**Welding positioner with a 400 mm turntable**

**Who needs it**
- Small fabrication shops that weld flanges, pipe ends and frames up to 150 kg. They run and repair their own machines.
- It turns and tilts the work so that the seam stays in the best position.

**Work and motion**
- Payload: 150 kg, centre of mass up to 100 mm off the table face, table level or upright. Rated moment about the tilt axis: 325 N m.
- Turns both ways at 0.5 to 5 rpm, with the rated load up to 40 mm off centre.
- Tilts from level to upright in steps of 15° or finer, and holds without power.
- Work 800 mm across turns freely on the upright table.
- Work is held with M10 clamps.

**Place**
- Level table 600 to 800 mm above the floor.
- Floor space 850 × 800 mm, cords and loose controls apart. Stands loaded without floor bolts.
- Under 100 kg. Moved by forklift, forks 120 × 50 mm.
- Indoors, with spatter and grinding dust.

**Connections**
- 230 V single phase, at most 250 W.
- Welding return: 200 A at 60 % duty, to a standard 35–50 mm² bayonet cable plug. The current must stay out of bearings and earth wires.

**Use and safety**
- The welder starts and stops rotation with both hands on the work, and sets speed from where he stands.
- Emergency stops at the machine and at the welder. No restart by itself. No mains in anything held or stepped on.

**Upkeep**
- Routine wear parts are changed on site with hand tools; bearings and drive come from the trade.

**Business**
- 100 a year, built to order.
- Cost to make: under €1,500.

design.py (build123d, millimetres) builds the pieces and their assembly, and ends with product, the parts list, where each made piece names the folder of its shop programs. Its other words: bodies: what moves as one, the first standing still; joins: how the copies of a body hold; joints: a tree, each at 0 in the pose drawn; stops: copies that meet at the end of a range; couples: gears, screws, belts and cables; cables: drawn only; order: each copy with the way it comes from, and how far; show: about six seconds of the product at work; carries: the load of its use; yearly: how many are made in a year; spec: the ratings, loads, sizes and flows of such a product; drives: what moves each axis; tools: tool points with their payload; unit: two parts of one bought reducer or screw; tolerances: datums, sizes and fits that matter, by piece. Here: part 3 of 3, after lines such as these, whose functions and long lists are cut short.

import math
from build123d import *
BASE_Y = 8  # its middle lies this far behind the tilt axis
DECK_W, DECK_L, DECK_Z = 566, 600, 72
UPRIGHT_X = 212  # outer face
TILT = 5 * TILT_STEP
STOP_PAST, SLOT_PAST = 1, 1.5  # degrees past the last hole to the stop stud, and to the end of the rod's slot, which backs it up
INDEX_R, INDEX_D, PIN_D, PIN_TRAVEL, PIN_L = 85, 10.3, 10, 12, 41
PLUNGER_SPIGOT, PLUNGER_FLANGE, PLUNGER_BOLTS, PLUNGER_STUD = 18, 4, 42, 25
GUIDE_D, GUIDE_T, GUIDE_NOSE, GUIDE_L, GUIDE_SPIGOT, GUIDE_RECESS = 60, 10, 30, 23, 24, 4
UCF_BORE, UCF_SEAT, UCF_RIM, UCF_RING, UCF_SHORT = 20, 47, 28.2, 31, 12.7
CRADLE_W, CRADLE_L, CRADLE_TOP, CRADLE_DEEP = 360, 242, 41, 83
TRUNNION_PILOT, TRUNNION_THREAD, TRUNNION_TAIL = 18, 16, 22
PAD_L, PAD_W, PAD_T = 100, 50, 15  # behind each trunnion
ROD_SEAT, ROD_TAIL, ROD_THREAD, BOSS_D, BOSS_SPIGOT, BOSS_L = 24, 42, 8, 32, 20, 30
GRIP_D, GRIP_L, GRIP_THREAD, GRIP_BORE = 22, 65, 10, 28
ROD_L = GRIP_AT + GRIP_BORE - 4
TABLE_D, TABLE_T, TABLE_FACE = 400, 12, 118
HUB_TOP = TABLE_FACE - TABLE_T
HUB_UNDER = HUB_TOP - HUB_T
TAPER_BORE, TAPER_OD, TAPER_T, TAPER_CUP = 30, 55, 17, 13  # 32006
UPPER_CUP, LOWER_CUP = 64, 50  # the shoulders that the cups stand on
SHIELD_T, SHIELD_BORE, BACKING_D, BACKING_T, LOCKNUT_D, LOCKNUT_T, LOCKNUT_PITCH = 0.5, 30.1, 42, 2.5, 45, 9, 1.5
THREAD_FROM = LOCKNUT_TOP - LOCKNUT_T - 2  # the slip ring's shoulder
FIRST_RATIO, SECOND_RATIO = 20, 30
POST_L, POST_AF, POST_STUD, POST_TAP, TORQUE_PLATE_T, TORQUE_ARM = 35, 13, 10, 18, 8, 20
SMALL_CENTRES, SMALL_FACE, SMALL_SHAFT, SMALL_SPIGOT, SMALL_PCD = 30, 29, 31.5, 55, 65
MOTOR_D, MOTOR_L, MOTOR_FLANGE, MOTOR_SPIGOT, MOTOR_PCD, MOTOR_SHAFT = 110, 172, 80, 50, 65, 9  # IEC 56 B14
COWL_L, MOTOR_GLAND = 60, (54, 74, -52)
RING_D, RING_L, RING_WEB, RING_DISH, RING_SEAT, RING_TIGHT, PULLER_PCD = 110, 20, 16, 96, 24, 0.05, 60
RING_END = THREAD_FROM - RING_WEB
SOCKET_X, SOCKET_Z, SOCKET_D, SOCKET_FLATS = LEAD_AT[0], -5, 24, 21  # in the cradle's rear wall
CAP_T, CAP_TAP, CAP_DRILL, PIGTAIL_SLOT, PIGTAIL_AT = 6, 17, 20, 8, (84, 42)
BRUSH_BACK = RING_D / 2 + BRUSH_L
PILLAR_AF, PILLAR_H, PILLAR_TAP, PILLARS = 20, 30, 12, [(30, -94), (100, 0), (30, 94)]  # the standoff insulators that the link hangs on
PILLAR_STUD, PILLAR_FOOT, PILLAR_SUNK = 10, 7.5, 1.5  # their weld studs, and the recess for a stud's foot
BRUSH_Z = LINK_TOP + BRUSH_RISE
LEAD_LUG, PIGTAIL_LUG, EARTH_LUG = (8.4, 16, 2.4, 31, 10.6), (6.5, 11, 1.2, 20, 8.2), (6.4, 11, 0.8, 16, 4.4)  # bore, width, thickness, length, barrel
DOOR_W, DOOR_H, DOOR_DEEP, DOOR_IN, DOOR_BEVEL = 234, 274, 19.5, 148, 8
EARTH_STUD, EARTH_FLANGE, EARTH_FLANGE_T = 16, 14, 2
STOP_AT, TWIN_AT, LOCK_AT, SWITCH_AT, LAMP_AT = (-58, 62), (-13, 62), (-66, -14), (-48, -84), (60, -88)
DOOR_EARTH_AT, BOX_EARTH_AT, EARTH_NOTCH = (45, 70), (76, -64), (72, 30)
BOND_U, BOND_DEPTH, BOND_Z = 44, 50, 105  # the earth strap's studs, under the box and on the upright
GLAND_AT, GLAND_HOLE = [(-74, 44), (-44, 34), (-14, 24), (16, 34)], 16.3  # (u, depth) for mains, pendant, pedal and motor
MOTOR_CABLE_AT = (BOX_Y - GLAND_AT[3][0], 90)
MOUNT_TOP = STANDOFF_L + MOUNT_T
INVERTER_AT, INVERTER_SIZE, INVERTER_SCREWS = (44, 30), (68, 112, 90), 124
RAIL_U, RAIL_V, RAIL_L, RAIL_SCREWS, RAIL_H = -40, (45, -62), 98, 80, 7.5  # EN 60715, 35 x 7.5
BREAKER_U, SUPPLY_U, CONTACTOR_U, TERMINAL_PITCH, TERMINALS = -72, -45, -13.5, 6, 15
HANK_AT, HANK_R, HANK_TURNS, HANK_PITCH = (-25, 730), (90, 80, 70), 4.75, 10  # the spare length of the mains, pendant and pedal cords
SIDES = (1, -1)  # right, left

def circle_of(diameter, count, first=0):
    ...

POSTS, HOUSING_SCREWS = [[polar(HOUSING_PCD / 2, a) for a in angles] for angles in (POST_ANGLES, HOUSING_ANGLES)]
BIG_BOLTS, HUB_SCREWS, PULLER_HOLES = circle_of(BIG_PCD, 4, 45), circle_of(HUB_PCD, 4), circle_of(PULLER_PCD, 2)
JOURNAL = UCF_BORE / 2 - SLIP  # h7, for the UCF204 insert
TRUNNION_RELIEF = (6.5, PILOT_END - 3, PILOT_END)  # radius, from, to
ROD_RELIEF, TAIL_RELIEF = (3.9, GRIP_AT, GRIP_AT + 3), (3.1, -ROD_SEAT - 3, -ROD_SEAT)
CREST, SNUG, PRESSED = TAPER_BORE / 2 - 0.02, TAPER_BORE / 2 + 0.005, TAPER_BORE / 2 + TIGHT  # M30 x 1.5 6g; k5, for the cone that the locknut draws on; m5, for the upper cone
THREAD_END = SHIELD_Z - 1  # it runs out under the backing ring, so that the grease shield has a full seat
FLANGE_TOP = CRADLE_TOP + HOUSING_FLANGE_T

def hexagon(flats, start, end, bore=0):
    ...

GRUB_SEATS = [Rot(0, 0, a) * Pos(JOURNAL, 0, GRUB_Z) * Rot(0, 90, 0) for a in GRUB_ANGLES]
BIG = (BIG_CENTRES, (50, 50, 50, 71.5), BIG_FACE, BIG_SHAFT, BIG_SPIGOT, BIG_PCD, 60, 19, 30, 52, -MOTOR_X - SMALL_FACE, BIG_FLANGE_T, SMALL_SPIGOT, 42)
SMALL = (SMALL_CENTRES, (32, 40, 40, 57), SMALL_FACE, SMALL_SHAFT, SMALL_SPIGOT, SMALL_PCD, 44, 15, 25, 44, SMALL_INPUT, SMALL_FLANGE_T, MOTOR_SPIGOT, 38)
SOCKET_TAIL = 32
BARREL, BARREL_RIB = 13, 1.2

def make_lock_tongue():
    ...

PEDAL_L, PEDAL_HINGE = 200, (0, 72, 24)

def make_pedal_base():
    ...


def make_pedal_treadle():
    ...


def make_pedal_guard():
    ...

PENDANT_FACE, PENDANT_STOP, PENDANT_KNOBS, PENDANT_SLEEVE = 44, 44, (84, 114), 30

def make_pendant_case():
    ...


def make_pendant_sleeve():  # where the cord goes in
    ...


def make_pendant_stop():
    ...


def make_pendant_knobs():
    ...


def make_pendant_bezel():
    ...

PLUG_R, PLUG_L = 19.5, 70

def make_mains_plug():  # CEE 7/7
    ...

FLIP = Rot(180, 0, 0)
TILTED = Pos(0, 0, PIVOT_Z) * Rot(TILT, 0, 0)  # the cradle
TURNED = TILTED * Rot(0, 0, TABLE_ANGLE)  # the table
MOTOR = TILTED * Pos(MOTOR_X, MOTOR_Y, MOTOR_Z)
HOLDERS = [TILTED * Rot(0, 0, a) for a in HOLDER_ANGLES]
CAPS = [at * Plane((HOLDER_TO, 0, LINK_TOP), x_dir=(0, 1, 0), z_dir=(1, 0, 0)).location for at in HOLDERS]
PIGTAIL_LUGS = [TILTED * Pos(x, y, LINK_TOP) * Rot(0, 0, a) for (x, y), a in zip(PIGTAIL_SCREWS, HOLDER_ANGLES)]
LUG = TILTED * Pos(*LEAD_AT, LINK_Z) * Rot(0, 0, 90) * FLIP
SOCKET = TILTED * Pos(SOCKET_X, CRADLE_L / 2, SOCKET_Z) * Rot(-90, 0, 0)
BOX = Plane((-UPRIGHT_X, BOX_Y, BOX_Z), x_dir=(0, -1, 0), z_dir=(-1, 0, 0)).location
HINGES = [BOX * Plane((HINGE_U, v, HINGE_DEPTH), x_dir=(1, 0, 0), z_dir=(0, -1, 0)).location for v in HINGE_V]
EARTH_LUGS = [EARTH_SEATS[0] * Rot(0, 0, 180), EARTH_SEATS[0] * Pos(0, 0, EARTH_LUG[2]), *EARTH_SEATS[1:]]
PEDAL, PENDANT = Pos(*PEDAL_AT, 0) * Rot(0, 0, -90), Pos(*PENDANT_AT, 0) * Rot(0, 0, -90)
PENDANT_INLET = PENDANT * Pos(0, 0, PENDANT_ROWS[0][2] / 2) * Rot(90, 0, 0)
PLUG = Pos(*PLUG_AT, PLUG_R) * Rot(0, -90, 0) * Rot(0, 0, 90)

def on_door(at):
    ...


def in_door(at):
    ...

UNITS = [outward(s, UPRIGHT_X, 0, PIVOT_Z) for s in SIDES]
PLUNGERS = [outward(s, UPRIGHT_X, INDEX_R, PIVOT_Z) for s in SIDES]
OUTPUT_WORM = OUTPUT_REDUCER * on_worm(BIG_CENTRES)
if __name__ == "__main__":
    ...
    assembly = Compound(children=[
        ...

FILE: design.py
        in_door(LOCK_AT) * FLIP * hexagon(27, 0, 5, 22),  # Door lock nut-1
        on_door(LOCK_AT) * make_lock_tongue(),  # Door lock tongue-1

        PEDAL * make_pedal_base(),  # Pedal base-1
        PEDAL * make_pedal_treadle(),  # Pedal treadle-1
        PEDAL * make_pedal_guard(),  # Pedal guard-1
        PENDANT * make_pendant_case(),  # Pendant case-1
        PENDANT * Pos(0, PENDANT_STOP, PENDANT_FACE) * make_pendant_stop(),  # Pendant emergency stop-1
        PENDANT * Pos(0, 0, PENDANT_FACE) * make_pendant_knobs(),  # Pendant knobs-1
        *[PENDANT * Pos(0, y, PENDANT_FACE) * make_pendant_bezel() for y in PENDANT_KNOBS],  # Pendant bezel
        PENDANT_INLET * make_pendant_sleeve(),  # Pendant sleeve-1
        PLUG * make_mains_plug(),  # Mains plug-1
    ])


# ---------------------------------------------------------------- product
def spot(place, x=0, y=0, z=0):
    return [round(v, 3) for v in (place * Pos(x, y, z)).position]


def way(place, x=0, y=0, z=1):
    return [round(v, 6) for v in (place * Pos(x, y, z)).position - place.position]


def copies(name, count=1):
    return [f"{name}-{k + 1}" for k in range(count)]


def one(*names):
    return [f"{name}-1" for name in names]


def made(name, material, finish, **more):
    return {name: {"folder": name.lower().replace(" ", "_"), "material": material, "finish": finish, **more}}


def bought(name, what, material=None, finish=None, grams=None, **more):
    given = {"bought": what, "material": material, "finish": finish, "grams": grams, **more}
    return {name: {k: v for k, v in given.items() if v is not None}}


def thread(male, d, pitch, start, end, x=0, y=0):
    return {"male": male, "d": d, "pitch": pitch, "from": [x, y, start], "to": [x, y, end]}


def face_threads(size):
    return [thread(False, 6, 1, s * size[2], s * (size[2] - 10), x, y) for x, y in circle_of(size[5], 4, 45) for s in SIDES]


def put(names, side, travel, **more):
    return {"put": names, "from": side, "travel": travel, **more}


def along(names, *moves, **more):
    """A way in of several straight moves, each a direction and a length, from its place outward."""
    return {"put": names, "path": [[round(v * length, 3) for v in side] for side, length in moves], **more}


# The folded S355 is the cold-forming grade S355MC, and the 42CrMo4 comes quenched and tempered
S235, S355, DC01, C45, CRMO = "mild steel S235", "structural steel S355", "steel DC01", "steel C45", "alloy steel 42CrMo4"
BLACK, GREY_BLACK = "black paint", "#1e1e1e paint"
UCF = "square flange ball bearing unit UCF 204, bore 20, four bolts on a 64 square, with grease nipple"
TAPER = "taper roller bearing 32006, 30 x 55 x 17"
PLUNGER, CATCH = [f"flanged index plunger with T-handle, extended hardened pin 10 x 41, travel 12, sprung 15 to 40 N, {kind} rest position" for kind in ("with", "no")]
BIG_REDUCER = "worm reducer NMRV040, 30 to 1, self-locking, 73 N m, hollow shaft 18, input bore 11, with the 030/040 combination flange (register 55, holes on 65), sealed for life"
SMALL_REDUCER = "worm reducer NMRV030, 20 to 1, 18 N m, hollow shaft 14, input 56 B14 to 3000 rpm, sealed for life"
IEC_MOTOR = "three-phase aluminium motor MS 563-4 B14, 4-pole, 0.12 kW, 0.85 N m at 1360 rpm, wound 133/230 V, in delta 1.6 A for 230 V at 87 Hz, to 3000 rpm, class F with thermistor"
STOP = "emergency stop button 22 mm, twist release, 2 NC, 24 V 3 A, with yellow disc"
TWIN = "twin push button 22 mm, green 1 NO and red 1 NC, 24 V 3 A"
LAMP = "signal lamp 22 mm, white LED, 24 V, with legend holder"
SWITCH = "rotary cam switch 16 A 230 V, 0-1, 2-pole, 22 mm keyed mounting"
LOCK = "quarter-turn cabinet lock 22 mm, 20 across flats, with dust cap, grip 27"
FOOT_SWITCH = "foot switch, momentary, sprung, 10 A 250 V, with guard"
HAND_UNIT = "pendant station for 24 V, with emergency stop 2 NC, 10 k speed potentiometer and direction switch"
BARREL_THREAD, RING_THREAD = [thread(True, 22, 1.5, -BARREL, -BARREL_RIB)], [thread(False, 22, 1.5, -BARREL, 0)]

pieces = {
    **made("Deck", S355, BLACK), **made("Deck rib", S355, BLACK), **made("Foot strip", S355, BLACK),
    **made("Right upright", S355, BLACK), **made("Slot doubler", S355, BLACK), **made("Left upright", S355, BLACK), **made("Cross wall", S235, BLACK), **made("Rear panel", S235, BLACK),
    **made("Cradle", S355, BLACK), **made("Handle boss", S355, BLACK),
    **made("Trunnion pad", S355, BLACK, threads=[thread(False, TRUNNION_THREAD, 2, 0, PAD_T)]), **made("Stop stud", S355, BLACK),
    **made("Pin guide", S355, BLACK, threads=[thread(False, 6, 1, 0, -GUIDE_T, s * PLUNGER_BOLTS / 2) for s in SIDES]),
    **made("Trunnion", C45, "zinc steel", threads=[thread(True, TRUNNION_THREAD, 2, -TRUNNION_TAIL, TRUNNION_RELIEF[1])]),
    **made("Handle rod", CRMO, "zinc steel", threads=[thread(True, ROD_THREAD, 1.25, -ROD_TAIL, TAIL_RELIEF[1]), thread(True, GRIP_THREAD, 1.5, ROD_L, ROD_RELIEF[2])]),
    **made("Bearing housing", S355, "blackened steel", threads=[thread(False, 8, 1.25, CRADLE_TOP, FLANGE_TOP, x, y) for x, y in HOUSING_SCREWS]),
    **made("Spindle", C45, "bright steel", threads=[thread(True, TAPER_BORE, LOCKNUT_PITCH, THREAD_FROM, THREAD_END), *[thread(False, 8, 1.25, HUB_TOP, HUB_UNDER, x, y) for x, y in HUB_SCREWS]]),
    **made("Faceplate", S235, "#dd9478 copper"),
    **made("Torque plate", S235, "zinc steel"), **made("Coupling shaft", C45, "bright steel"),
    **made("Slip ring", "brass C360", "brass"), **made("Brush holder", "brass C360", "brass"),
    **made("Brush cap", "brass C360", "brass"),
    **made("Brush spring", "stainless steel 304", "stainless steel"), **made("Brush link", "copper", "copper"),
    **made("Control box", DC01, GREY_BLACK), **made("Box frame", DC01, GREY_BLACK), **made("Box lip", DC01, GREY_BLACK), **made("Box lug", S355, GREY_BLACK),
    **made("Door", DC01, GREY_BLACK), **made("Door lug", S355, GREY_BLACK), **made("Door gasket", "foam", "black rubber"),
    **made("Mounting plate", "galvanised steel DX51D", "zinc steel"),

    **bought("Flange unit housing", UCF, "cast iron", "#3f7562 paint", 450), **bought("Flange unit cap", UCF, "pp", "#35c06a plastic", 0.5),
    **bought("Flange unit outer ring", UCF, "bearing steel 100Cr6 with rubber seals", "blackened steel", 88),
    **bought("Flange unit inner ring", UCF, "bearing steel 100Cr6", "bright steel", 70,
             threads=[{"male": False, "d": 6, "pitch": 1, "from": spot(seat, z=UCF_RIM / 2 - JOURNAL), "to": spot(seat)} for seat in GRUB_SEATS]),
    **bought("Index plunger body", PLUNGER, "steel", "zinc steel", 60), **bought("Index plunger pin", PLUNGER, "hardened steel pin with a pa6 handle", "black plastic", 55),
    **bought("Catch plunger body", CATCH, "steel", "zinc steel", 60), **bought("Catch plunger pin", CATCH, "hardened steel pin with a pa6 handle", "black plastic", 55),
    **bought("Handle grip", "fluted fixed handle 22 x 65, tapped M10", "pa6", "black plastic", 24, threads=[thread(False, GRIP_THREAD, 1.5, 0, GRIP_BORE)]),
    **bought("Spindle bearing cup", TAPER, "bearing steel 100Cr6", "ground steel", 56), **bought("Spindle bearing cone", TAPER, "bearing steel 100Cr6", "ground steel", 114),
    **bought("Spindle seal", "rotary shaft seal 55 x 70 x 8, type A, fkm", "rubber", "black rubber", 24),
    **bought("Grease shield", "Nilos sealing ring 32006 XAV", "steel", "zinc steel", 8),
    **bought("Backing ring", "support washer DIN 988 S 30 x 42 x 2.5", "spring steel", "bright steel", 13),
    **bought("Spindle locknut", "slotted locknut KMK6 M30 x 1.5 with locking insert", "steel", "bright steel", 55, threads=[thread(False, TAPER_BORE, LOCKNUT_PITCH, 0, LOCKNUT_T)]),
    **bought("Spindle key", "parallel key DIN6885 A 6 x 6 x 56, steel C45", C45, "bright steel", 15),
    **bought("Coupling key", "parallel key DIN6885 A 5 x 5 x 25, steel C45", C45, "bright steel", 5),
    **bought("Stub key", "parallel key DIN6885 A 4 x 4 x 16, steel C45", C45, "bright steel", 2),
    **bought("Eye bolt", "eye bolt DIN580 M12, 340 kg, steel C15E, zinc-plated", "forged steel C15E", "zinc steel", 163, threads=[thread(True, 12, 1.75, -20.5, 0)]),
    **bought("Torque post", "hexagon spacer M8 x 35, male and female, 13 across flats", "steel", "zinc steel", 37,
             threads=[thread(False, 8, 1.25, 0, -POST_TAP), thread(True, 8, 1.25, -POST_L - POST_STUD, -POST_L)]),
    **bought("Output reducer case", BIG_REDUCER, "aluminium", "#9aa0a6 paint", 910, threads=face_threads(BIG)), **bought("Combination flange", BIG_REDUCER, "aluminium", "#9aa0a6 paint", 140),
    **bought("Output reducer bearings", BIG_REDUCER, "bearing steel 100Cr6 with rubber seals", "blackened steel", 400),
    **bought("Output reducer wheel", BIG_REDUCER, "phosphor bronze", "bronze", 620), **bought("Output reducer worm", BIG_REDUCER, "case-hardening steel 16MnCr5", "ground steel", 230),
    **bought("Input reducer case", SMALL_REDUCER, "aluminium", "#9aa0a6 paint", 560, threads=face_threads(SMALL)),
    **bought("Input reducer bearings", SMALL_REDUCER, "bearing steel 100Cr6 with rubber seals", "blackened steel", 230),
    **bought("Input reducer wheel", SMALL_REDUCER, "phosphor bronze", "bronze", 310), **bought("Input reducer worm", SMALL_REDUCER, "case-hardening steel 16MnCr5", "ground steel", 100),
    **bought("Motor housing", IEC_MOTOR, "aluminium", "aluminium", 2500, threads=[thread(False, 5, 0.8, 0, -10, x, y) for x, y in circle_of(MOTOR_PCD, 4, 45)]),
    **bought("Motor cowl", IEC_MOTOR, "mild steel", "zinc steel", 90), **bought("Motor rotor", IEC_MOTOR, C45, "steel", 850),
    **bought("Brush", "copper-graphite brush 40 x 16 x 25 with 16 mm2 pigtail, 100 A", "copper-graphite", "#6b4a3a copper", 85),
    **bought("Pigtail lug", "crimp ring lug DIN 46234, M6, 16 mm2", "copper, tinned", "tin", 4),

    **bought("Standoff insulator", "busbar standoff insulator, 30 high, M6 brass inserts at both ends", "glass-filled polyester", "dark red plastic", 22,
             threads=[thread(False, 6, 1, PILLAR_SUNK, PILLAR_TAP), thread(False, 6, 1, PILLAR_H - PILLAR_SUNK, PILLAR_H - PILLAR_TAP)]),
    **bought("Insulator stud", "weld stud M6 x 10, ISO 13918 PT, steel 4.8, copper plated", S235, "copper plated steel", 1.93, threads=[thread(True, 6, 1, 1, PILLAR_STUD)]),
    **bought("Lead lug", "tubular cable lug M8, 35 mm2", "copper, tinned", "tin", 11),
    **bought("Return socket", "welding panel socket 35-50 mm2, 315 A, insulated, with two flats", "brass", "brass", 85, threads=[thread(True, SOCKET_D, 1.5, -14, -1)]),
    **bought("Socket nut", "panel nut M24 x 1.5", "steel", "zinc steel", 18, threads=[thread(False, SOCKET_D, 1.5, 0, 7)]),
    **bought("Motor grommet", "push-in rubber grommet, hole 16, bore 12, for a 6 mm panel", "rubber", "black rubber", 2),
    **bought("Box stud", "weld stud M8 x 20, ISO 13918 PT, steel 4.8", S235, "zinc steel", 7, threads=[thread(True, 8, 1.25, 1, 20)]),
    **bought("Earth stud", "earthing weld stud M6 x 16 with a 14 mm contact flange, steel 4.8, coppered", S235, "copper", 5, threads=[thread(True, 6, 1, EARTH_FLANGE_T, EARTH_STUD)]),
    **bought("Earth terminal", "crimp ring lug DIN 46234, M6, 2.5 mm2", "copper, tinned", "tin", 1.1),
    **bought("Cable gland", "cable gland M16 x 1.5, cable 4.5 to 9 mm, nylon, IP68", "pa6", "black plastic", 6, threads=[thread(True, 16, 1.5, -8, 0)]),
    **bought("Gland nut", "gland locknut M16 x 1.5, nylon", "pa6", "black plastic", 1, threads=[thread(False, 16, 1.5, 0, 5)]),
    **bought("Inverter", "frequency inverter 0.4 kW, sensorless vector, 230 V single phase in, 3 x 230 V 2.4 A out, with torque limit, thermistor input and mains filter", "abs", "dark grey plastic", 750),
    **bought("DIN rail", "DIN rail EN 60715 35 x 7.5, 98 long", "galvanised steel", "zinc steel", 33),
    **bought("Breaker", "miniature circuit breaker C6, 2-pole, 230 V 6 A, rail clip", "pa6", "white plastic", 200),
    **bought("Control supply", "power supply 230 V to 24 V DC 0.63 A, 15 W, safety isolated, short-circuit proof, 17.5 wide, rail clip", "PC", "dark grey plastic", 78),
    **bought("Contactor", "mini contactor 9 A, coil 24 V DC, 3 NO and 1 auxiliary NO, rail clip", "pa6", "grey plastic", 180),
    **bought("Terminal row", "double-deck terminal blocks 2.5 mm2, 15 wide with 2 earth and a partition between mains and 24 V, 24 A, rail clip", "pa6", "grey plastic", 125),
    **bought("Emergency stop collar", STOP, "pa6", "yellow plastic", 14, threads=BARREL_THREAD), **bought("Emergency stop head", STOP, "pa6", "red plastic", 12),
    **bought("Emergency stop contacts", STOP, "pa6", "grey plastic", 21, threads=RING_THREAD),
    **bought("Twin button bezel", TWIN, "pa6", "light grey plastic", 14, threads=BARREL_THREAD), **bought("Twin button on key", TWIN, "pa6", "green plastic", 2),
    **bought("Twin button off key", TWIN, "pa6", "red plastic", 2), **bought("Twin button contacts", TWIN, "pa6", "grey plastic", 30, threads=RING_THREAD),
    **bought("Lamp bezel", LAMP, "pa6", "dark grey plastic", 10, threads=BARREL_THREAD), **bought("Lamp lens", LAMP, "PC", "white plastic", 4),
    **bought("Lamp block", LAMP, "pa6", "grey plastic", 18, threads=RING_THREAD),
    **bought("Main switch plate", SWITCH, "abs", "black plastic", 16, threads=BARREL_THREAD), **bought("Main switch dial", SWITCH, "abs", "light grey plastic", 2),
    **bought("Main switch knob", SWITCH, "pa6", "black plastic", 8), **bought("Main switch contacts", SWITCH, "pa6", "black plastic", 60, threads=RING_THREAD),
    **bought("Door lock body", LOCK, "pa6", "#2c2c2e plastic", 25, threads=BARREL_THREAD), **bought("Door lock nut", LOCK, "steel", "zinc steel", 10, threads=[thread(False, 22, 1.5, 0, 5)]),
    **bought("Door lock tongue", LOCK, "steel", "zinc steel", 40),
    **bought("Pedal base", FOOT_SWITCH, "abs", "light grey plastic", 330), **bought("Pedal treadle", FOOT_SWITCH, "abs", "light grey plastic", 70),
    **bought("Pedal guard", FOOT_SWITCH, "abs", "orange plastic", 90),
    **bought("Pendant case", HAND_UNIT, "pp", "yellow plastic", 260), **bought("Pendant emergency stop", HAND_UNIT, "pa6", "red plastic", 20),
    **bought("Pendant knobs", HAND_UNIT, "pa6", "black plastic", 20), **bought("Pendant sleeve", HAND_UNIT, "rubber", "black rubber", 6),
    **bought("Pendant bezel", HAND_UNIT, "aluminium", "aluminium", 4),
    **bought("Mains plug", "European mains plug CEE 7/7, 16 A, cord 3 x 1.5 mm2", "pvc", "black plastic", 60),

    **bought("Unit washer", "ISO7089 M10"), **bought("Unit screw", "ISO4762 M10x35", finish="#55575a steel"), **bought("Unit nut", "ISO7040 M10"),
    **bought("Plunger stud, thread lock", "ROD M6x25"), **bought("Plunger nut", "DIN1587 M6"),
    **bought("Grub screw", "ISO4026 M6x5"), **bought("Handle nut", "ISO7040 M8"),
    **bought("Housing screw", "ISO4762 M8x16"), **bought("Hub screw, thread lock", "ISO10642 M8x25", finish="zinc steel"),
    **bought("Torque plate screw, thread lock", "ISO10642 M6x16"), **bought("Post screw, thread lock", "ISO10642 M8x30"),
    **bought("Reducer bolt, thread lock", "ISO4017 M6x16"), **bought("Motor bolt, thread lock", "ISO4017 M5x12"),
    **bought("Link washer", "ISO7089 M6"), **bought("Link screw, thread lock", "ISO4762 M6x16"), **bought("Holder screw, thread lock", "ISO7380 M5x16"),
    **bought("Brush cap screw", "ISO4762 M4x20"), **bought("Pigtail nut", "CLINCH M6"), **bought("Pigtail washer", "ISO7089 M6"), **bought("Pigtail screw", "ISO4762 M6x12"),
    **bought("Lug bolt", "ISO4017 M8x20"), **bought("Lug washer", "ISO7089 M8"), **bought("Lug nut", "ISO7040 M8"),  # tightened to 15 N m
    **bought("Hinge pin", "ISO2338 4x12"), **bought("Box washer", "ISO7089 M8"), **bought("Box nut", "ISO7040 M8"), **bought("Earth washer", "ISO7089 M6"), **bought("Earth nut", "ISO7040 M6"),
    **bought("Standoff", "STANDOFF M4x8"), **bought("Mounting screw", "ISO4762 M4x8"), **bought("Inverter screw", "ISO4762 M4x8"), **bought("Rail screw", "ISO4762 M4x6"),
    **bought("Clinch nut", "CLINCH M4"), **bought("Door keeper nut", "CLINCH M4"), **bought("Door keeper screw", "ISO4762 M4x16"),
}

OUTPUT_UNIT = one("Output reducer case", "Combination flange", "Output reducer bearings", "Output reducer wheel", "Output reducer worm")
INPUT_UNIT = one("Input reducer case", "Input reducer bearings", "Input reducer wheel", "Input reducer worm")
DOOR_FRONTS = [one("Emergency stop collar", "Emergency stop head"), one("Twin button bezel", "Twin button on key", "Twin button off key"), one("Lamp bezel", "Lamp lens"),
               one("Main switch plate", "Main switch dial", "Main switch knob"), one("Door lock body")]
DOOR_BACKS = one("Emergency stop contacts", "Twin button contacts", "Lamp block", "Main switch contacts", "Door lock nut")

bodies = {
    "frame": one("Deck"),
    "cradle": [*one("Cradle", "Stop stud", "Handle boss", "Handle rod", "Handle nut", "Handle grip", "Bearing housing", "Spindle seal", "Torque plate", "Motor housing", "Motor cowl", "Brush link",
                    "Lead lug", "Lug bolt", "Lug nut", "Return socket", "Socket nut"), *OUTPUT_UNIT[:3], *INPUT_UNIT[:2],
               *[c for name, count in {"Trunnion": 2, "Grub screw": 4, "Trunnion pad": 2, "Flange unit inner ring": 2, "Housing screw": 4, "Torque post": 2, "Spindle bearing cup": 2,
                                       "Torque plate screw, thread lock": 4, "Post screw, thread lock": 2, "Reducer bolt, thread lock": 4, "Motor bolt, thread lock": 4,
                                       "Standoff insulator": 3, "Insulator stud": 3, "Link washer": 3, "Link screw, thread lock": 3, "Brush holder": 2, "Holder screw, thread lock": 4,
                                       "Brush": 2, "Brush spring": 4, "Brush cap": 2, "Brush cap screw": 4, "Pigtail nut": 2, "Pigtail lug": 2, "Pigtail washer": 2,
                                       "Pigtail screw": 2, "Lug washer": 2}.items() for c in copies(name, count)]],
    "table": [*one("Faceplate", "Spindle", "Grease shield", "Backing ring", "Spindle locknut", "Spindle key", "Output reducer wheel", "Slip ring"),
              *copies("Spindle bearing cone", 2), *copies("Eye bolt", 3), *copies("Hub screw, thread lock", 4)],
    "worm shaft": one("Coupling shaft", "Coupling key", "Stub key", "Output reducer worm", "Input reducer wheel"),
    "rotor": one("Motor rotor", "Input reducer worm"),
    "right pin": one("Index plunger pin"),
    "left pin": one("Catch plunger pin"),
    "door": [*one("Door", "Door gasket", "Door keeper nut", "Door keeper screw"), *copies("Door lug", 2), "Earth stud-2", "Earth terminal-3", "Earth washer-2", "Earth nut-2", *DOOR_BACKS,
             *[c for front in DOOR_FRONTS for c in front if c not in one("Emergency stop head", "Main switch knob")]],
    "lock tongue": one("Door lock tongue"),
    "stop head": one("Emergency stop head"),
    "switch knob": one("Main switch knob"),
    "treadle": one("Pedal treadle"),
}

joins = [  # MAG fillets on the frame, TIG on the box, stud welds
    *[[c, "Deck-1", "weld"] for c in [*copies("Deck rib", 2), *copies("Foot strip", 2), *one("Right upright", "Left upright", "Cross wall", "Rear panel")]],
    *[[foot, rib, "weld"] for foot in copies("Foot strip", 2) for rib in copies("Deck rib", 2)],
    *[[wall, side, "weld"] for wall in one("Cross wall", "Rear panel") for side in one("Right upright", "Left upright")],
    *[[c, "Control box-1", "weld"] for c in ["Box frame-1", "Earth stud-1", "Earth stud-3", *copies("Box stud", 4)]],
    *[[c, "Cradle-1", "weld"] for c in [*one("Handle boss", "Stop stud"), *copies("Trunnion pad", 2), *copies("Insulator stud", 3)]],
    ["Slot doubler-1", "Right upright-1", "weld"], ["Pin guide-1", "Right upright-1", "weld"], ["Pin guide-2", "Left upright-1", "weld"], ["Earth stud-4", "Left upright-1", "weld"],
    *[[c, "Box frame-1", "weld"] for c in copies("Box lip", 2) + copies("Box lug", 2)],
    *[[c, "Door-1", "weld"] for c in ["Earth stud-2", *copies("Door lug", 2)]],
    *[[pin, lug, "press"] for pin, lug in zip(copies("Hinge pin", 2), copies("Box lug", 2))],
    *[[c, "Control box-1", "press"] for c in copies("Standoff", 4)],
    *[[c, "Mounting plate-1", "press"] for c in copies("Clinch nut", 6)], ["Door keeper nut-1", "Door-1", "press"],
    ["Door gasket-1", "Door-1", "glue"],
    *[[c, "Bearing housing-1", "press"] for c in ["Spindle seal-1", *copies("Spindle bearing cup", 2)]],
    *[[c, "Spindle-1", "press"] for c in [*copies("Spindle bearing cone", 2), "Slip ring-1"]],
    *[[c, "Brush link-1", "press"] for c in copies("Pigtail nut", 2)],
    *[[c, "DIN rail-1", "clamp"] for c in one("Breaker", "Control supply", "Contactor")], ["Terminal row-1", "DIN rail-2", "clamp"],
]

RIGHT, LEFT, FRONT, REAR, UP, DOWN = [1, 0, 0], [-1, 0, 0], [0, -1, 0], [0, 1, 0], [0, 0, 1], [0, 0, -1]
ABOVE, BELOW, BEHIND, AHEAD = way(TILTED), way(TILTED, z=-1), way(TILTED, 0, 1, 0), way(TILTED, 0, -1, 0)
PINS_OUT = {"right pin": PIN_TRAVEL, "left pin": PIN_TRAVEL}
TILT_ENDS = [-TILT, 90 + STOP_PAST - TILT]  # the level stop is set to the first hole; the pins find the last hole before the other stop

joints = [
    # Nine settings from 0 to 90 degrees. Only the right pin can be parked: the left one is held out with one hand while the other has the handle, and if it is let go,
    # it rides on the wall and drops into the next hole. At the handle it takes 60 N empty and 180 N with 8 kg; heavier work is clamped on after tilting, or hangs in a crane.
    {"name": "tilt", "type": "hinge", "on": "frame", "moves": "cradle", "at": spot(TILTED), "axis": RIGHT, "range": TILT_ENDS, "after": PINS_OUT,
     "holds_by": ["Index plunger pin-1", "Cradle-1"]},  # both pins hold it, 1.9 kN each at the rated load, and either is strong enough alone; one is named
    {"name": "rotation", "type": "hinge", "on": "cradle", "moves": "table", "at": spot(TILTED, z=UPPER_CUP), "axis": ABOVE},
    {"name": "worm shaft", "type": "hinge", "on": "cradle", "moves": "worm shaft", "at": spot(OUTPUT_WORM), "axis": RIGHT},
    {"name": "rotor", "type": "hinge", "on": "cradle", "moves": "rotor", "at": spot(MOTOR), "axis": ABOVE},
    *[{"name": name, "type": "slide", "on": "frame", "moves": name, "at": spot(at), "axis": way(at), "range": [0, PIN_TRAVEL]} for name, at in zip(PINS_OUT, PLUNGERS)],
    # The door lifts off only when it is open
    {"name": "door", "type": "hinge", "on": "frame", "moves": "door", "at": spot(HINGES[0]), "axis": UP, "range": [0, 100], "after": {"door lock": 90}, "lifts_off": True},
    {"name": "door lock", "type": "hinge", "on": "door", "moves": "lock tongue", "at": spot(on_door(LOCK_AT)), "axis": LEFT, "range": [0, 90]},
    {"name": "emergency stop", "type": "slide", "on": "door", "moves": "stop head", "at": spot(on_door(STOP_AT)), "axis": RIGHT, "range": [0, 5]},
    {"name": "main switch", "type": "hinge", "on": "door", "moves": "switch knob", "at": spot(on_door(SWITCH_AT)), "axis": LEFT, "range": [0, 90]},
    {"name": "pedal", "type": "hinge", "on": "frame", "moves": "treadle", "at": spot(PEDAL, *PEDAL_HINGE), "axis": way(PEDAL, -1, 0, 0), "range": [0, 6]},
]


def plunger_steps(k, name, out):
    """The plunger of one side."""
    pair = [f"-{2 * k - 1}", f"-{2 * k}"]
    return [put(["Plunger stud, thread lock" + n for n in pair], out, 30),
            put(one(f"{name} body", f"{name} pin"), out, 60), along(["Plunger nut" + n for n in pair], (out, 9), (UP, 100))]


def side_steps(k, out):
    """Trunnion and flange unit of one side. The unit floats on its screws until both pins stand centred in the first holes, on 0.15 shim,
    and the rod lies on its level stop; the grub screws come last."""
    bolts = [f"-{4 * k - 3 + n}" for n in range(4)]
    return [put([f"Trunnion-{k}"], out, 90), put([f"Flange unit {part}-{k}" for part in ("housing", "cap", "outer ring", "inner ring")], out, 60),
            put(["Unit nut" + n for n in bolts], FRONT, 250), put(["Unit washer" + n for n in bolts], out, 40), put(["Unit screw" + n for n in bolts], out, 60),
            *[put([f"Grub screw-{2 * k - 1 + n}"], way(UNITS[k - 1] * seat), 10) for n, seat in enumerate(GRUB_SEATS)]]


def brush_steps(k, out):
    """One brush goes in from behind its holder, as it does when it is changed; it is tied back by its pigtail until it stands at the ring."""
    pair = [f"-{2 * k - 1}", f"-{2 * k}"]
    return [put([f"Brush-{k}"], out, 60), put(["Brush spring" + n for n in pair], out, 40), put([f"Brush cap-{k}"], out, 30), put(["Brush cap screw" + n for n in pair], out, 40)]


order = [  # frame, cradle, box and door are coated after their last weld, and the cables are laid last; neither is a step here
    {"put": one("Deck")}, put(copies("Deck rib", 2), DOWN, 80), put(copies("Foot strip", 2), DOWN, 30),
    {"group": "uprights", "steps": [{"put": one("Cross wall")}, put(one("Right upright"), RIGHT, 30), put(one("Left upright"), LEFT, 30)]},
    put(["@uprights"], UP, 30), put(one("Rear panel"), REAR, 60), put(one("Slot doubler"), RIGHT, 30), put(["Pin guide-1"], LEFT, 30), put(["Pin guide-2"], RIGHT, 30),
    put(["Earth stud-4"], LEFT, 30), put(one("Motor grommet"), LEFT, 30), put(["Earth terminal-5"], LEFT, 30), put(["Earth washer-4"], LEFT, 30), put(["Earth nut-4"], LEFT, 30),
    *plunger_steps(1, "Index plunger", RIGHT), *plunger_steps(2, "Catch plunger", LEFT),
    {"group": "drive", "steps": [
        {"put": OUTPUT_UNIT},
        {"group": "coupling", "steps": [{"put": one("Coupling shaft")}, put(one("Coupling key", "Stub key"), ABOVE, 20)]},
        put(["@coupling"], LEFT, 50), put(INPUT_UNIT, LEFT, 90),
        *[along([c], (RIGHT, 20), (ABOVE if x > 0 else BELOW, 100)) for c, (x, _) in zip(copies("Reducer bolt, thread lock", 4), circle_of(SMALL_PCD, 4, 45))],
        put(one("Motor housing", "Motor cowl", "Motor rotor"), BELOW, 40),
        *[along([c], (ABOVE, 13), (BEHIND if y > 0 else AHEAD, 120)) for c, (_, y) in zip(copies("Motor bolt, thread lock", 4), circle_of(MOTOR_PCD, 4, 45))],
        put(one("Torque plate"), ABOVE, 20), put(copies("Torque plate screw, thread lock", 4), ABOVE, 30), put(copies("Torque post", 2), ABOVE, 30)]},
    {"group": "head", "steps": [
        {"put": one("Cradle")}, put(["Trunnion pad-1"], LEFT, 30), put(["Trunnion pad-2"], RIGHT, 30), put(one("Handle boss", "Stop stud"), LEFT, 30),
        put(copies("Insulator stud", 3), BELOW, 220), put(copies("Standoff insulator", 3), BELOW, 220),
        put(one("Return socket"), BEHIND, 50), along(one("Socket nut"), (AHEAD, 50), (BELOW, 250)),
        {"group": "housing", "steps": [
            {"put": one("Bearing housing")}, put(["Spindle bearing cup-1"], ABOVE, 40), put(["Spindle bearing cup-2"], BELOW, 30), put(one("Spindle seal"), ABOVE, 20)]},
        put(["@housing"], ABOVE, 50), put(copies("Housing screw", 4), BELOW, 220),
        {"group": "spindle", "steps": [{"put": one("Spindle")}, put(["Spindle bearing cone-1"], BELOW, 150)]},
        put(["@spindle"], ABOVE, 180), *[put([c], BELOW, 220) for c in ("Spindle bearing cone-2", *one("Grease shield", "Backing ring", "Spindle locknut", "Slip ring"))],
        {"group": "brush gear", "steps": [
            {"put": one("Brush link")}, put(copies("Pigtail nut", 2), BELOW, 20), put(copies("Brush holder", 2), ABOVE, 20), put(copies("Holder screw, thread lock", 4), BELOW, 30),
            put(["Lug washer-1"], ABOVE, 30), put(one("Lug bolt"), ABOVE, 30), put(one("Lead lug"), BELOW, 30), put(["Lug washer-2"], BELOW, 30), put(one("Lug nut"), BELOW, 30),
            *[step for k, at in enumerate(CAPS, 1) for step in brush_steps(k, way(at))],
            *[put(copies(name, 2), ABOVE, 80) for name in ("Pigtail lug", "Pigtail washer", "Pigtail screw")]]},
        *[put(names, BELOW, 220) for names in (["@brush gear"], copies("Link washer", 3), copies("Link screw, thread lock", 3))],
        along(one("Spindle key"), (way(TURNED, 1, 0, 0), 15), (BELOW, 200)),
        put(["@drive"], BELOW, 220), put(copies("Post screw, thread lock", 2), ABOVE, 130)]},
    put(["@head"], UP, 500, aside={"Index plunger pin-1": [PIN_TRAVEL, 0, 0], "Catch plunger pin-1": [-PIN_TRAVEL, 0, 0]}),
    *side_steps(1, RIGHT), *side_steps(2, LEFT),
    put(one("Handle rod"), RIGHT, 100), along(one("Handle nut"), (LEFT, 20), (BELOW, 150)), put(one("Handle grip"), RIGHT, 70),
    put(one("Faceplate"), ABOVE, 40), put(copies("Hub screw, thread lock", 4), ABOVE, 40), put(copies("Eye bolt", 3), ABOVE, 40),
    {"group": "panel", "steps": [
        {"put": one("Mounting plate")}, put(copies("Clinch nut", 6), RIGHT, 20), put(one("Inverter") + copies("DIN rail", 2), LEFT, 20), put(copies("Inverter screw", 2) + copies("Rail screw", 4), LEFT, 120),
        put(one("Contactor"), REAR, 120), put(one("Control supply"), REAR, 120), put(one("Breaker", "Terminal row"), REAR, 120)]},
    {"group": "box", "steps": [
        {"put": one("Control box")}, put(copies("Box stud", 4), RIGHT, 20), put(["Earth stud-1"], LEFT, 140), put(["Earth stud-3"], DOWN, 20), put(one("Box frame"), LEFT, 20),
        put(copies("Box lug", 2), LEFT, 30), put(["Box lip-1"], LEFT, 30), put(["Box lip-2"], LEFT, 30), put(copies("Hinge pin", 2), UP, 20),
        put(copies("Standoff", 4), RIGHT, 30),
        *[along([c], (LEFT, 20), (REAR, 20), (LEFT, 150)) for c in (*copies("Earth terminal", 2), "Earth washer-1", "Earth nut-1")],
        put(["Earth terminal-4"], DOWN, 30), put(["Earth washer-3"], DOWN, 30), put(["Earth nut-3"], DOWN, 30), put(copies("Cable gland", 4), DOWN, 30), along(copies("Gland nut", 4), (UP, 50), (LEFT, 120)),
        put(["@panel"], LEFT, 160), put(copies("Mounting screw", 4), LEFT, 160)]},
    put(["@box"], LEFT, 100), *[along(copies(name, 4), (RIGHT, 14.5), (UP, 70), (FRONT, 320)) for name in ("Box washer", "Box nut")],
    {"group": "door", "steps": [
        {"put": one("Door")}, along(one("Door keeper nut"), (UP, 10), (RIGHT, 40)), put(copies("Door lug", 2) + ["Earth stud-2"], RIGHT, 40), put(one("Door gasket"), RIGHT, 40),
        put(["Earth terminal-3"], RIGHT, 40), put(["Earth washer-2"], RIGHT, 40), put(["Earth nut-2"], RIGHT, 40),
        *[put(front, LEFT, 40) for front in DOOR_FRONTS], put(DOOR_BACKS, RIGHT, 40), put(one("Door lock tongue"), RIGHT, 50)]},
    along(["@door"], (UP, 10), (FRONT, 11), (LEFT, 100)),  # it is hung while open, and then shut
    put(one("Door keeper screw"), DOWN, 30),
    put(one("Pedal base", "Pedal treadle", "Pedal guard"), UP, 50), put(one("Mains plug"), UP, 50),
    put(one("Pendant case", "Pendant emergency stop", "Pendant knobs", "Pendant sleeve") + copies("Pendant bezel", 2), UP, 50),
]

BEND = 3.6  # a cable's bends, in diameters
WORLD = Location()


def laid(body, place, radius, *knees):
    """The points of a cable that runs straight from knee to knee."""
    knees = [Vector(k) for k in knees]
    legs = [(b - a).normalized() for a, b in zip(knees, knees[1:])]
    points = [(knees[0], legs[0])]
    for knee, before, after in zip(knees[1:], legs, legs[1:]):
        reach = radius * math.tan(math.radians(before.get_angle(after)) / 2)
        points += [(knee - before * reach, before), (knee + after * reach, after)]
    points.append((knees[-1], legs[-1]))
    apart = [point for point, then in zip(points, points[1:]) if (then[0] - point[0]).length > 1] + points[-1:]
    return [[body, spot(place, *at), way(place, *heading)] for at, heading in apart]


def cable(d, colour, *runs, bend=BEND):
    """Each run is a body, a place and the knees in it; between two runs the cable hangs free."""
    return {"d": d, "finish": f"{colour} rubber", "through": [point for body, place, *knees in runs for point in laid(body, place, bend * d, *knees)]}


def wire(d, colour, *knees, body="frame"):
    return cable(d, colour, (body, BOX, *knees))


def floor_cord(d, gland, lane, r, back_x, end):
    """From the terminal row down through its gland, rearward over the deck, along the floor, round the hank, and back to its end."""
    x, y, top = spot(BOX, gland[0], ROW_UNDER, gland[1])
    deck, edge = DECK_Z + d / 2, BASE_Y + DECK_L / 2
    left, front, high = HANK_AT[0] - r, HANK_AT[1] - r, d / 2 + HANK_TURNS * HANK_PITCH
    out = laid("frame", WORLD, BEND * d, (x, y, top), (x, y, deck), (x, edge + 16, deck), (x, edge + 62, d / 2), (x, lane, d / 2), (left, lane + 200, d / 2), (left, HANK_AT[1], d / 2))
    quarters = [Pos(*HANK_AT, d / 2 + HANK_PITCH * k / 4) * Rot(0, 0, -90 * k) for k in range(1, round(4 * HANK_TURNS))]
    back = laid("frame", WORLD, BEND * d, (HANK_AT[0], front, high), (back_x, front, high), (back_x, *end[1:]), end)
    return {"d": d, "finish": "black rubber", "through": [*out, *[["frame", spot(at, -r), way(at, 0, 1, 0)] for at in quarters], *back]}


def barrel_end(place, lug, more=0):
    return spot(place, lug[3] + more, 0, lug[4] / 2 + 0.1)


def in_box(point):
    return spot(BOX.inverse(), *point)


ROW_UNDER, ROW_TOP, ENTRY = RAIL_V[1] - 24, RAIL_V[1] + 24, MOUNT_TOP + 25  # where wires enter the units on the rails
BREAKER_UNDER, BREAKER_TOP, CONTACTOR_UNDER, CONTACTOR_TOP = RAIL_V[0] - 42, RAIL_V[0] + 42, RAIL_V[0] - 29, RAIL_V[0] + 29
SUPPLY_UNDER, SUPPLY_TOP, POLES = RAIL_V[0] - 45, RAIL_V[0] + 45, CONTACTOR_U - 4.5
INVERTER_UNDER = INVERTER_AT[1] - INVERTER_SIZE[1] / 2
LOOP_U, ON_DOOR, BLOCKS = 86, DOOR_IN - 10, DOOR_IN - 26  # the loops at the hinge side, the runs on the door, its contact blocks
MOTOR_GLAND_X = -UPRIGHT_X - GLAND_AT[3][1]
PIGTAIL_LOOP = 128
LIVE_AND_NEUTRAL = (("brown", 1), ("blue", -1))

# Supply: 230 V single phase, 1.8 A drawn, from the plug (3 x 1.5 mm2) over terminal row, main switch (16 A) and breaker (C6).
# Drive rail: breaker, contactor (9 A), inverter (2.4 A); it gives 3 x 230 V at 87 Hz, 1.6 A, to the motor over 4 x 1 + 2 x 0.5 mm2, screened; the fourth core earths
#   motor and cradle, and the pair takes the motor's thermistor to the inverter.
# Stop rail: 24 V DC, 0.63 A, from the control supply behind the breaker; its minus is earthed, and no mains leaves the box but to the motor. Off key, door stop and
#   pendant stop lie in series in the plus lead of the contactor's coil (0.15 A), and each stop's second contact in its minus lead. The on key pulls it in and its own
#   contact holds it, so either stop button cuts the drive and nothing restarts by itself; a core that touches earth shorts the supply, and it drops out. The lamp shows that it is in.
# Control rail: 24 V and 10 V, 50 mA, from the inverter: pedal to its run input, the pendant's switch and potentiometer to reverse and speed.
# Earth: mains cord, terminal row, box stud, door stud, strap to the frame, inverter, motor.
# There is no brake, encoder or fan supply: the worm holds the table.
# Welding return, 200 A at 60%: table, spindle, slip ring, two brushes (15.6 A/cm2), pigtails, link, 35 mm2 lead, socket. From the brushes on it is insulated from
#   the cradle, so the welding circuit meets the machine at the spindle only, and neither the bearings nor the earth wires lie in it or beside it.
cables = [
    floor_cord(8, GLAND_AT[0], 435, HANK_R[0], -60, spot(PLUG, z=PLUG_L)),  # mains, pendant and pedal: each reaches over 3 m from its gland
    floor_cord(8, GLAND_AT[1], 425, HANK_R[1], -110, spot(PENDANT_INLET, z=PENDANT_SLEEVE)),
    floor_cord(6, GLAND_AT[2], 415, HANK_R[2], -130, spot(PEDAL, z=12)),
    cable(8, "black", ("cradle", MOTOR, (MOTOR_GLAND[0] - 30, *MOTOR_GLAND[1:]), (100, *MOTOR_GLAND[1:]), (112, MOTOR_GLAND[1], -160)),  # motor; its loop takes up the tilt
          ("frame", WORLD, (-45, 165, 335), (-115, 130, 285), (-180, MOTOR_CABLE_AT[0], 150), (-180, *MOTOR_CABLE_AT), (MOTOR_GLAND_X, *MOTOR_CABLE_AT),
           spot(BOX, GLAND_AT[3][0], -100, GLAND_AT[3][1]), spot(BOX, INVERTER_AT[0], -60, 56), spot(BOX, INVERTER_AT[0], INVERTER_UNDER, 56))),
    cable(10.5, "black", ("cradle", WORLD, barrel_end(LUG, LEAD_LUG), spot(SOCKET, z=12 - SOCKET_TAIL))),  # welding lead
    *[cable(5.5, "#b87333", ("cradle", WORLD, spot(at, BRUSH_BACK, 0, BRUSH_Z), spot(at, PIGTAIL_LOOP, 0, BRUSH_Z), barrel_end(lug, PIGTAIL_LUG, PIGTAIL_LOOP - PIGTAIL_AT[0] - PIGTAIL_LUG[3]),
                             barrel_end(lug, PIGTAIL_LUG, -6))) for at, lug in zip(HOLDERS, PIGTAIL_LUGS)],  # pigtails: through the caps, and round a loop that takes up the brushes' wear
    cable(7, "grey", ("frame", BOX, (BREAKER_U, ROW_TOP, ENTRY), (BREAKER_U, -12, ENTRY), (BREAKER_U, -12, 87), (0, -46, 87), (LOOP_U, -46, 87), (LOOP_U, -104, 87), (LOOP_U, -104, 113)),
          ("door", BOX, (LOOP_U, -76, ON_DOOR), (LOOP_U, -48, ON_DOOR), (30, -48, ON_DOOR), (5, SWITCH_AT[1], BLOCKS), (SWITCH_AT[0] + 21.5, SWITCH_AT[1], BLOCKS))),  # to the main switch and back
    cable(6, "grey", ("frame", BOX, (-36, ROW_TOP, ENTRY), (-36, -14, ENTRY), (-36, -14, 95), (0, -35, 95), (LOOP_U, -35, 95), (LOOP_U, 44, 95), (LOOP_U, 44, 117)),
          ("door", BOX, (LOOP_U, 14, ON_DOOR), (LOOP_U, -10, ON_DOOR), (20, -10, ON_DOOR), (TWIN_AT[0], 18, BLOCKS), (TWIN_AT[0], TWIN_AT[1] - 20, BLOCKS))),  # stop circuit
    *[wire(2, "dark blue", (TWIN_AT[0] - 15, STOP_AT[1] + 10 * s, BLOCKS), (STOP_AT[0] + 15, STOP_AT[1] + 10 * s, BLOCKS), body="door") for s in SIDES],
    *[wire(2, "dark blue", (-4 + 2 * s, TWIN_AT[1] - 20, 110), (-4 + 2 * s, LAMP_AT[1] - 6 + 2 * s, 110), (LAMP_AT[0] - 15, LAMP_AT[1] - 6 + 2 * s, 110), body="door") for s in SIDES],
    *[wire(2, "dark blue", (CONTACTOR_U + u, ROW_TOP, ENTRY), (CONTACTOR_U + u, CONTACTOR_UNDER, ENTRY)) for u in (9, 17)],  # coil and holding contact
    *[wire(2, colour, (BREAKER_U + 9 * s, BREAKER_TOP, 44 + 2 * s), (BREAKER_U + 9 * s, 100, 44 + 2 * s), (SUPPLY_U + 4.4 * s, 100, 44 + 2 * s), (SUPPLY_U + 4.4 * s, SUPPLY_TOP, 44 + 2 * s))
      for colour, s in LIVE_AND_NEUTRAL],  # the control supply's feed, behind the breaker
    *[wire(2, "dark blue", (SUPPLY_U + 4.4 * s, SUPPLY_UNDER, ENTRY), (SUPPLY_U + 4.4 * s, ROW_TOP, ENTRY)) for s in SIDES],  # 24 V
    *[wire(2.5, colour, (BREAKER_U + 9 * s, ROW_TOP, ENTRY), (BREAKER_U + 9 * s, BREAKER_UNDER, ENTRY)) for colour, s in LIVE_AND_NEUTRAL],
    *[wire(2.5, colour, (BREAKER_U + 9 * s, BREAKER_TOP, ENTRY), (BREAKER_U + 9 * s, 106 - 5 * s, ENTRY), (POLES - 4.5 * s, 106 - 5 * s, ENTRY), (POLES - 4.5 * s, CONTACTOR_TOP, ENTRY))
      for colour, s in LIVE_AND_NEUTRAL],
    *[wire(2.5, colour, (POLES - 4.5 * s, CONTACTOR_UNDER, ENTRY), (POLES - 4.5 * s, -4, ENTRY), (POLES - 4.5 * s, -4, 66), (POLES - 4.5 * s, -45 - 3 * s, 66), (24 + 3 * s, -45 - 3 * s, 66),
           (24 + 3 * s, INVERTER_UNDER, 66)) for colour, s in LIVE_AND_NEUTRAL],
    wire(5, "grey", (-45, ROW_TOP, ENTRY), (-45, -18, ENTRY), (-45, -18, 76), (-10, -58, 76), (64, -58, 76), (64, INVERTER_UNDER, 76)),  # run, reverse and speed
    wire(2.5, "green", (-14, ROW_TOP, 40), (-14, -22, 40), (-14, -22, 62), (-2, -38, 62), (15, -38, 62), (15, INVERTER_UNDER, 62)),
    wire(3, "green", in_box(barrel_end(EARTH_LUGS[0], EARTH_LUG, -6)), in_box(barrel_end(EARTH_LUGS[0], EARTH_LUG, 8)), (34, BOX_EARTH_AT[1], 22), (20, -102, 22), (-2, -102, 22), (-2, ROW_UNDER, 22)),
    cable(3, "green", ("frame", WORLD, barrel_end(EARTH_LUGS[3], EARTH_LUG, -6), barrel_end(EARTH_LUGS[3], EARTH_LUG, BOND_DEPTH - EARTH_LUG[3] - 3.3), barrel_end(EARTH_LUGS[4], EARTH_LUG, -6))),  # frame strap
    cable(3, "green", ("frame", BOX, in_box(barrel_end(EARTH_LUGS[1], EARTH_LUG, -6)), in_box(barrel_end(EARTH_LUGS[1], EARTH_LUG, 14)), (106, BOX_EARTH_AT[1], 60), (106, 30, 60), (LOOP_U, 70, 100),
                       (LOOP_U, 110, 100), (LOOP_U, 110, 116)),
          ("door", BOX, (LOOP_U, 88, ON_DOOR), (LOOP_U, DOOR_EARTH_AT[1], ON_DOOR), in_box(barrel_end(EARTH_LUGS[2], EARTH_LUG, 8)), in_box(barrel_end(EARTH_LUGS[2], EARTH_LUG, -6)))),
]


def tilt_to(angle):
    return [{"move": PINS_OUT, "seconds": 0.3}, {"move": {"tilt": angle - TILT}, "seconds": 1.3}, {"move": dict.fromkeys(PINS_OUT, 0), "seconds": 0.3}]


def weld_round(angle):
    return [{"move": {"pedal": 6}, "seconds": 0.1}, {"move": {"rotation": angle}, "seconds": 1.8, "steady": True}, {"move": {"pedal": 0}, "seconds": 0.1}]


product = {
    "name": "Welding positioner, kg, tilting turntable",
    "yearly": 100,
    "pieces": pieces,
    "bodies": bodies,
    "joins": joins,
    "joints": joints,
    "stops": [{"joint": "tilt", "at": TILT_ENDS[0], "between": ["Handle rod-1", "Right upright-1"]}, {"joint": "tilt", "at": TILT_ENDS[1], "between": ["Stop stud-1", "Pin guide-2"]}],
    "couples": [{"follows": "worm shaft", "drive": "rotation", "ratio": SECOND_RATIO, "between": one("Output reducer worm", "Output reducer wheel"), "unit": True},
                {"follows": "rotor", "drive": "worm shaft", "ratio": FIRST_RATIO, "between": one("Input reducer worm", "Input reducer wheel"), "unit": True}],
    # From 0.5 to 5 rpm the motor runs at 300 to 3000 rpm (13 to 105 Hz), through 600 to 1 at 25% to 35%. At the slow end 73 N m take 0.49 N m of the 0.55 that it gives
    # for good on its own fan (65% of 0.85); at the fast end 0.35 of 0.70. The reducer's 73 N m is the rating, which turns 150 kg up to 49 off centre on the upright table;
    # the inverter's torque limit is the peak. The second worm locks itself.
    "drives": [{"joint": "rotation", "by": one("Motor housing", "Motor rotor"), "rated": 73, "peak": 110, "speed": 30}],
    "tools": [{"on": "Faceplate-1", "at": spot(TILTED, z=TABLE_FACE), "payload_kg": 150}],
    "carries": [{"on": one("Faceplate"), "newtons": 1470}],
    "tolerances": {"Spindle": {"features": [{"at": [(RING_SEAT + RING_TIGHT) / 2, 0, (RING_END + THREAD_FROM) / 2], "size": [-0.003, 0.018]},  # 24 v7, for the slip ring
                                            {"at": [SNUG, 0, LOWER_CUP - TAPER_T / 2], "size": [-0.008, 0.001]}]},  # 30 k5, for the lower cone
                   "Slip ring": {"features": [{"at": [RING_SEAT / 2, 0, (RING_END + THREAD_FROM) / 2], "size": "H7"}]}},
    "cables": cables,
    "order": order,
    "show": [*tilt_to(0), *weld_round(54), *tilt_to(90), *weld_round(108)],
    "spec": {"grams": 87000, "volts": 230, "watts": 250, "loads": [{"joint": "tilt", "newton_metres": 325}]},  # 150 kg, 100 off the upright table
}
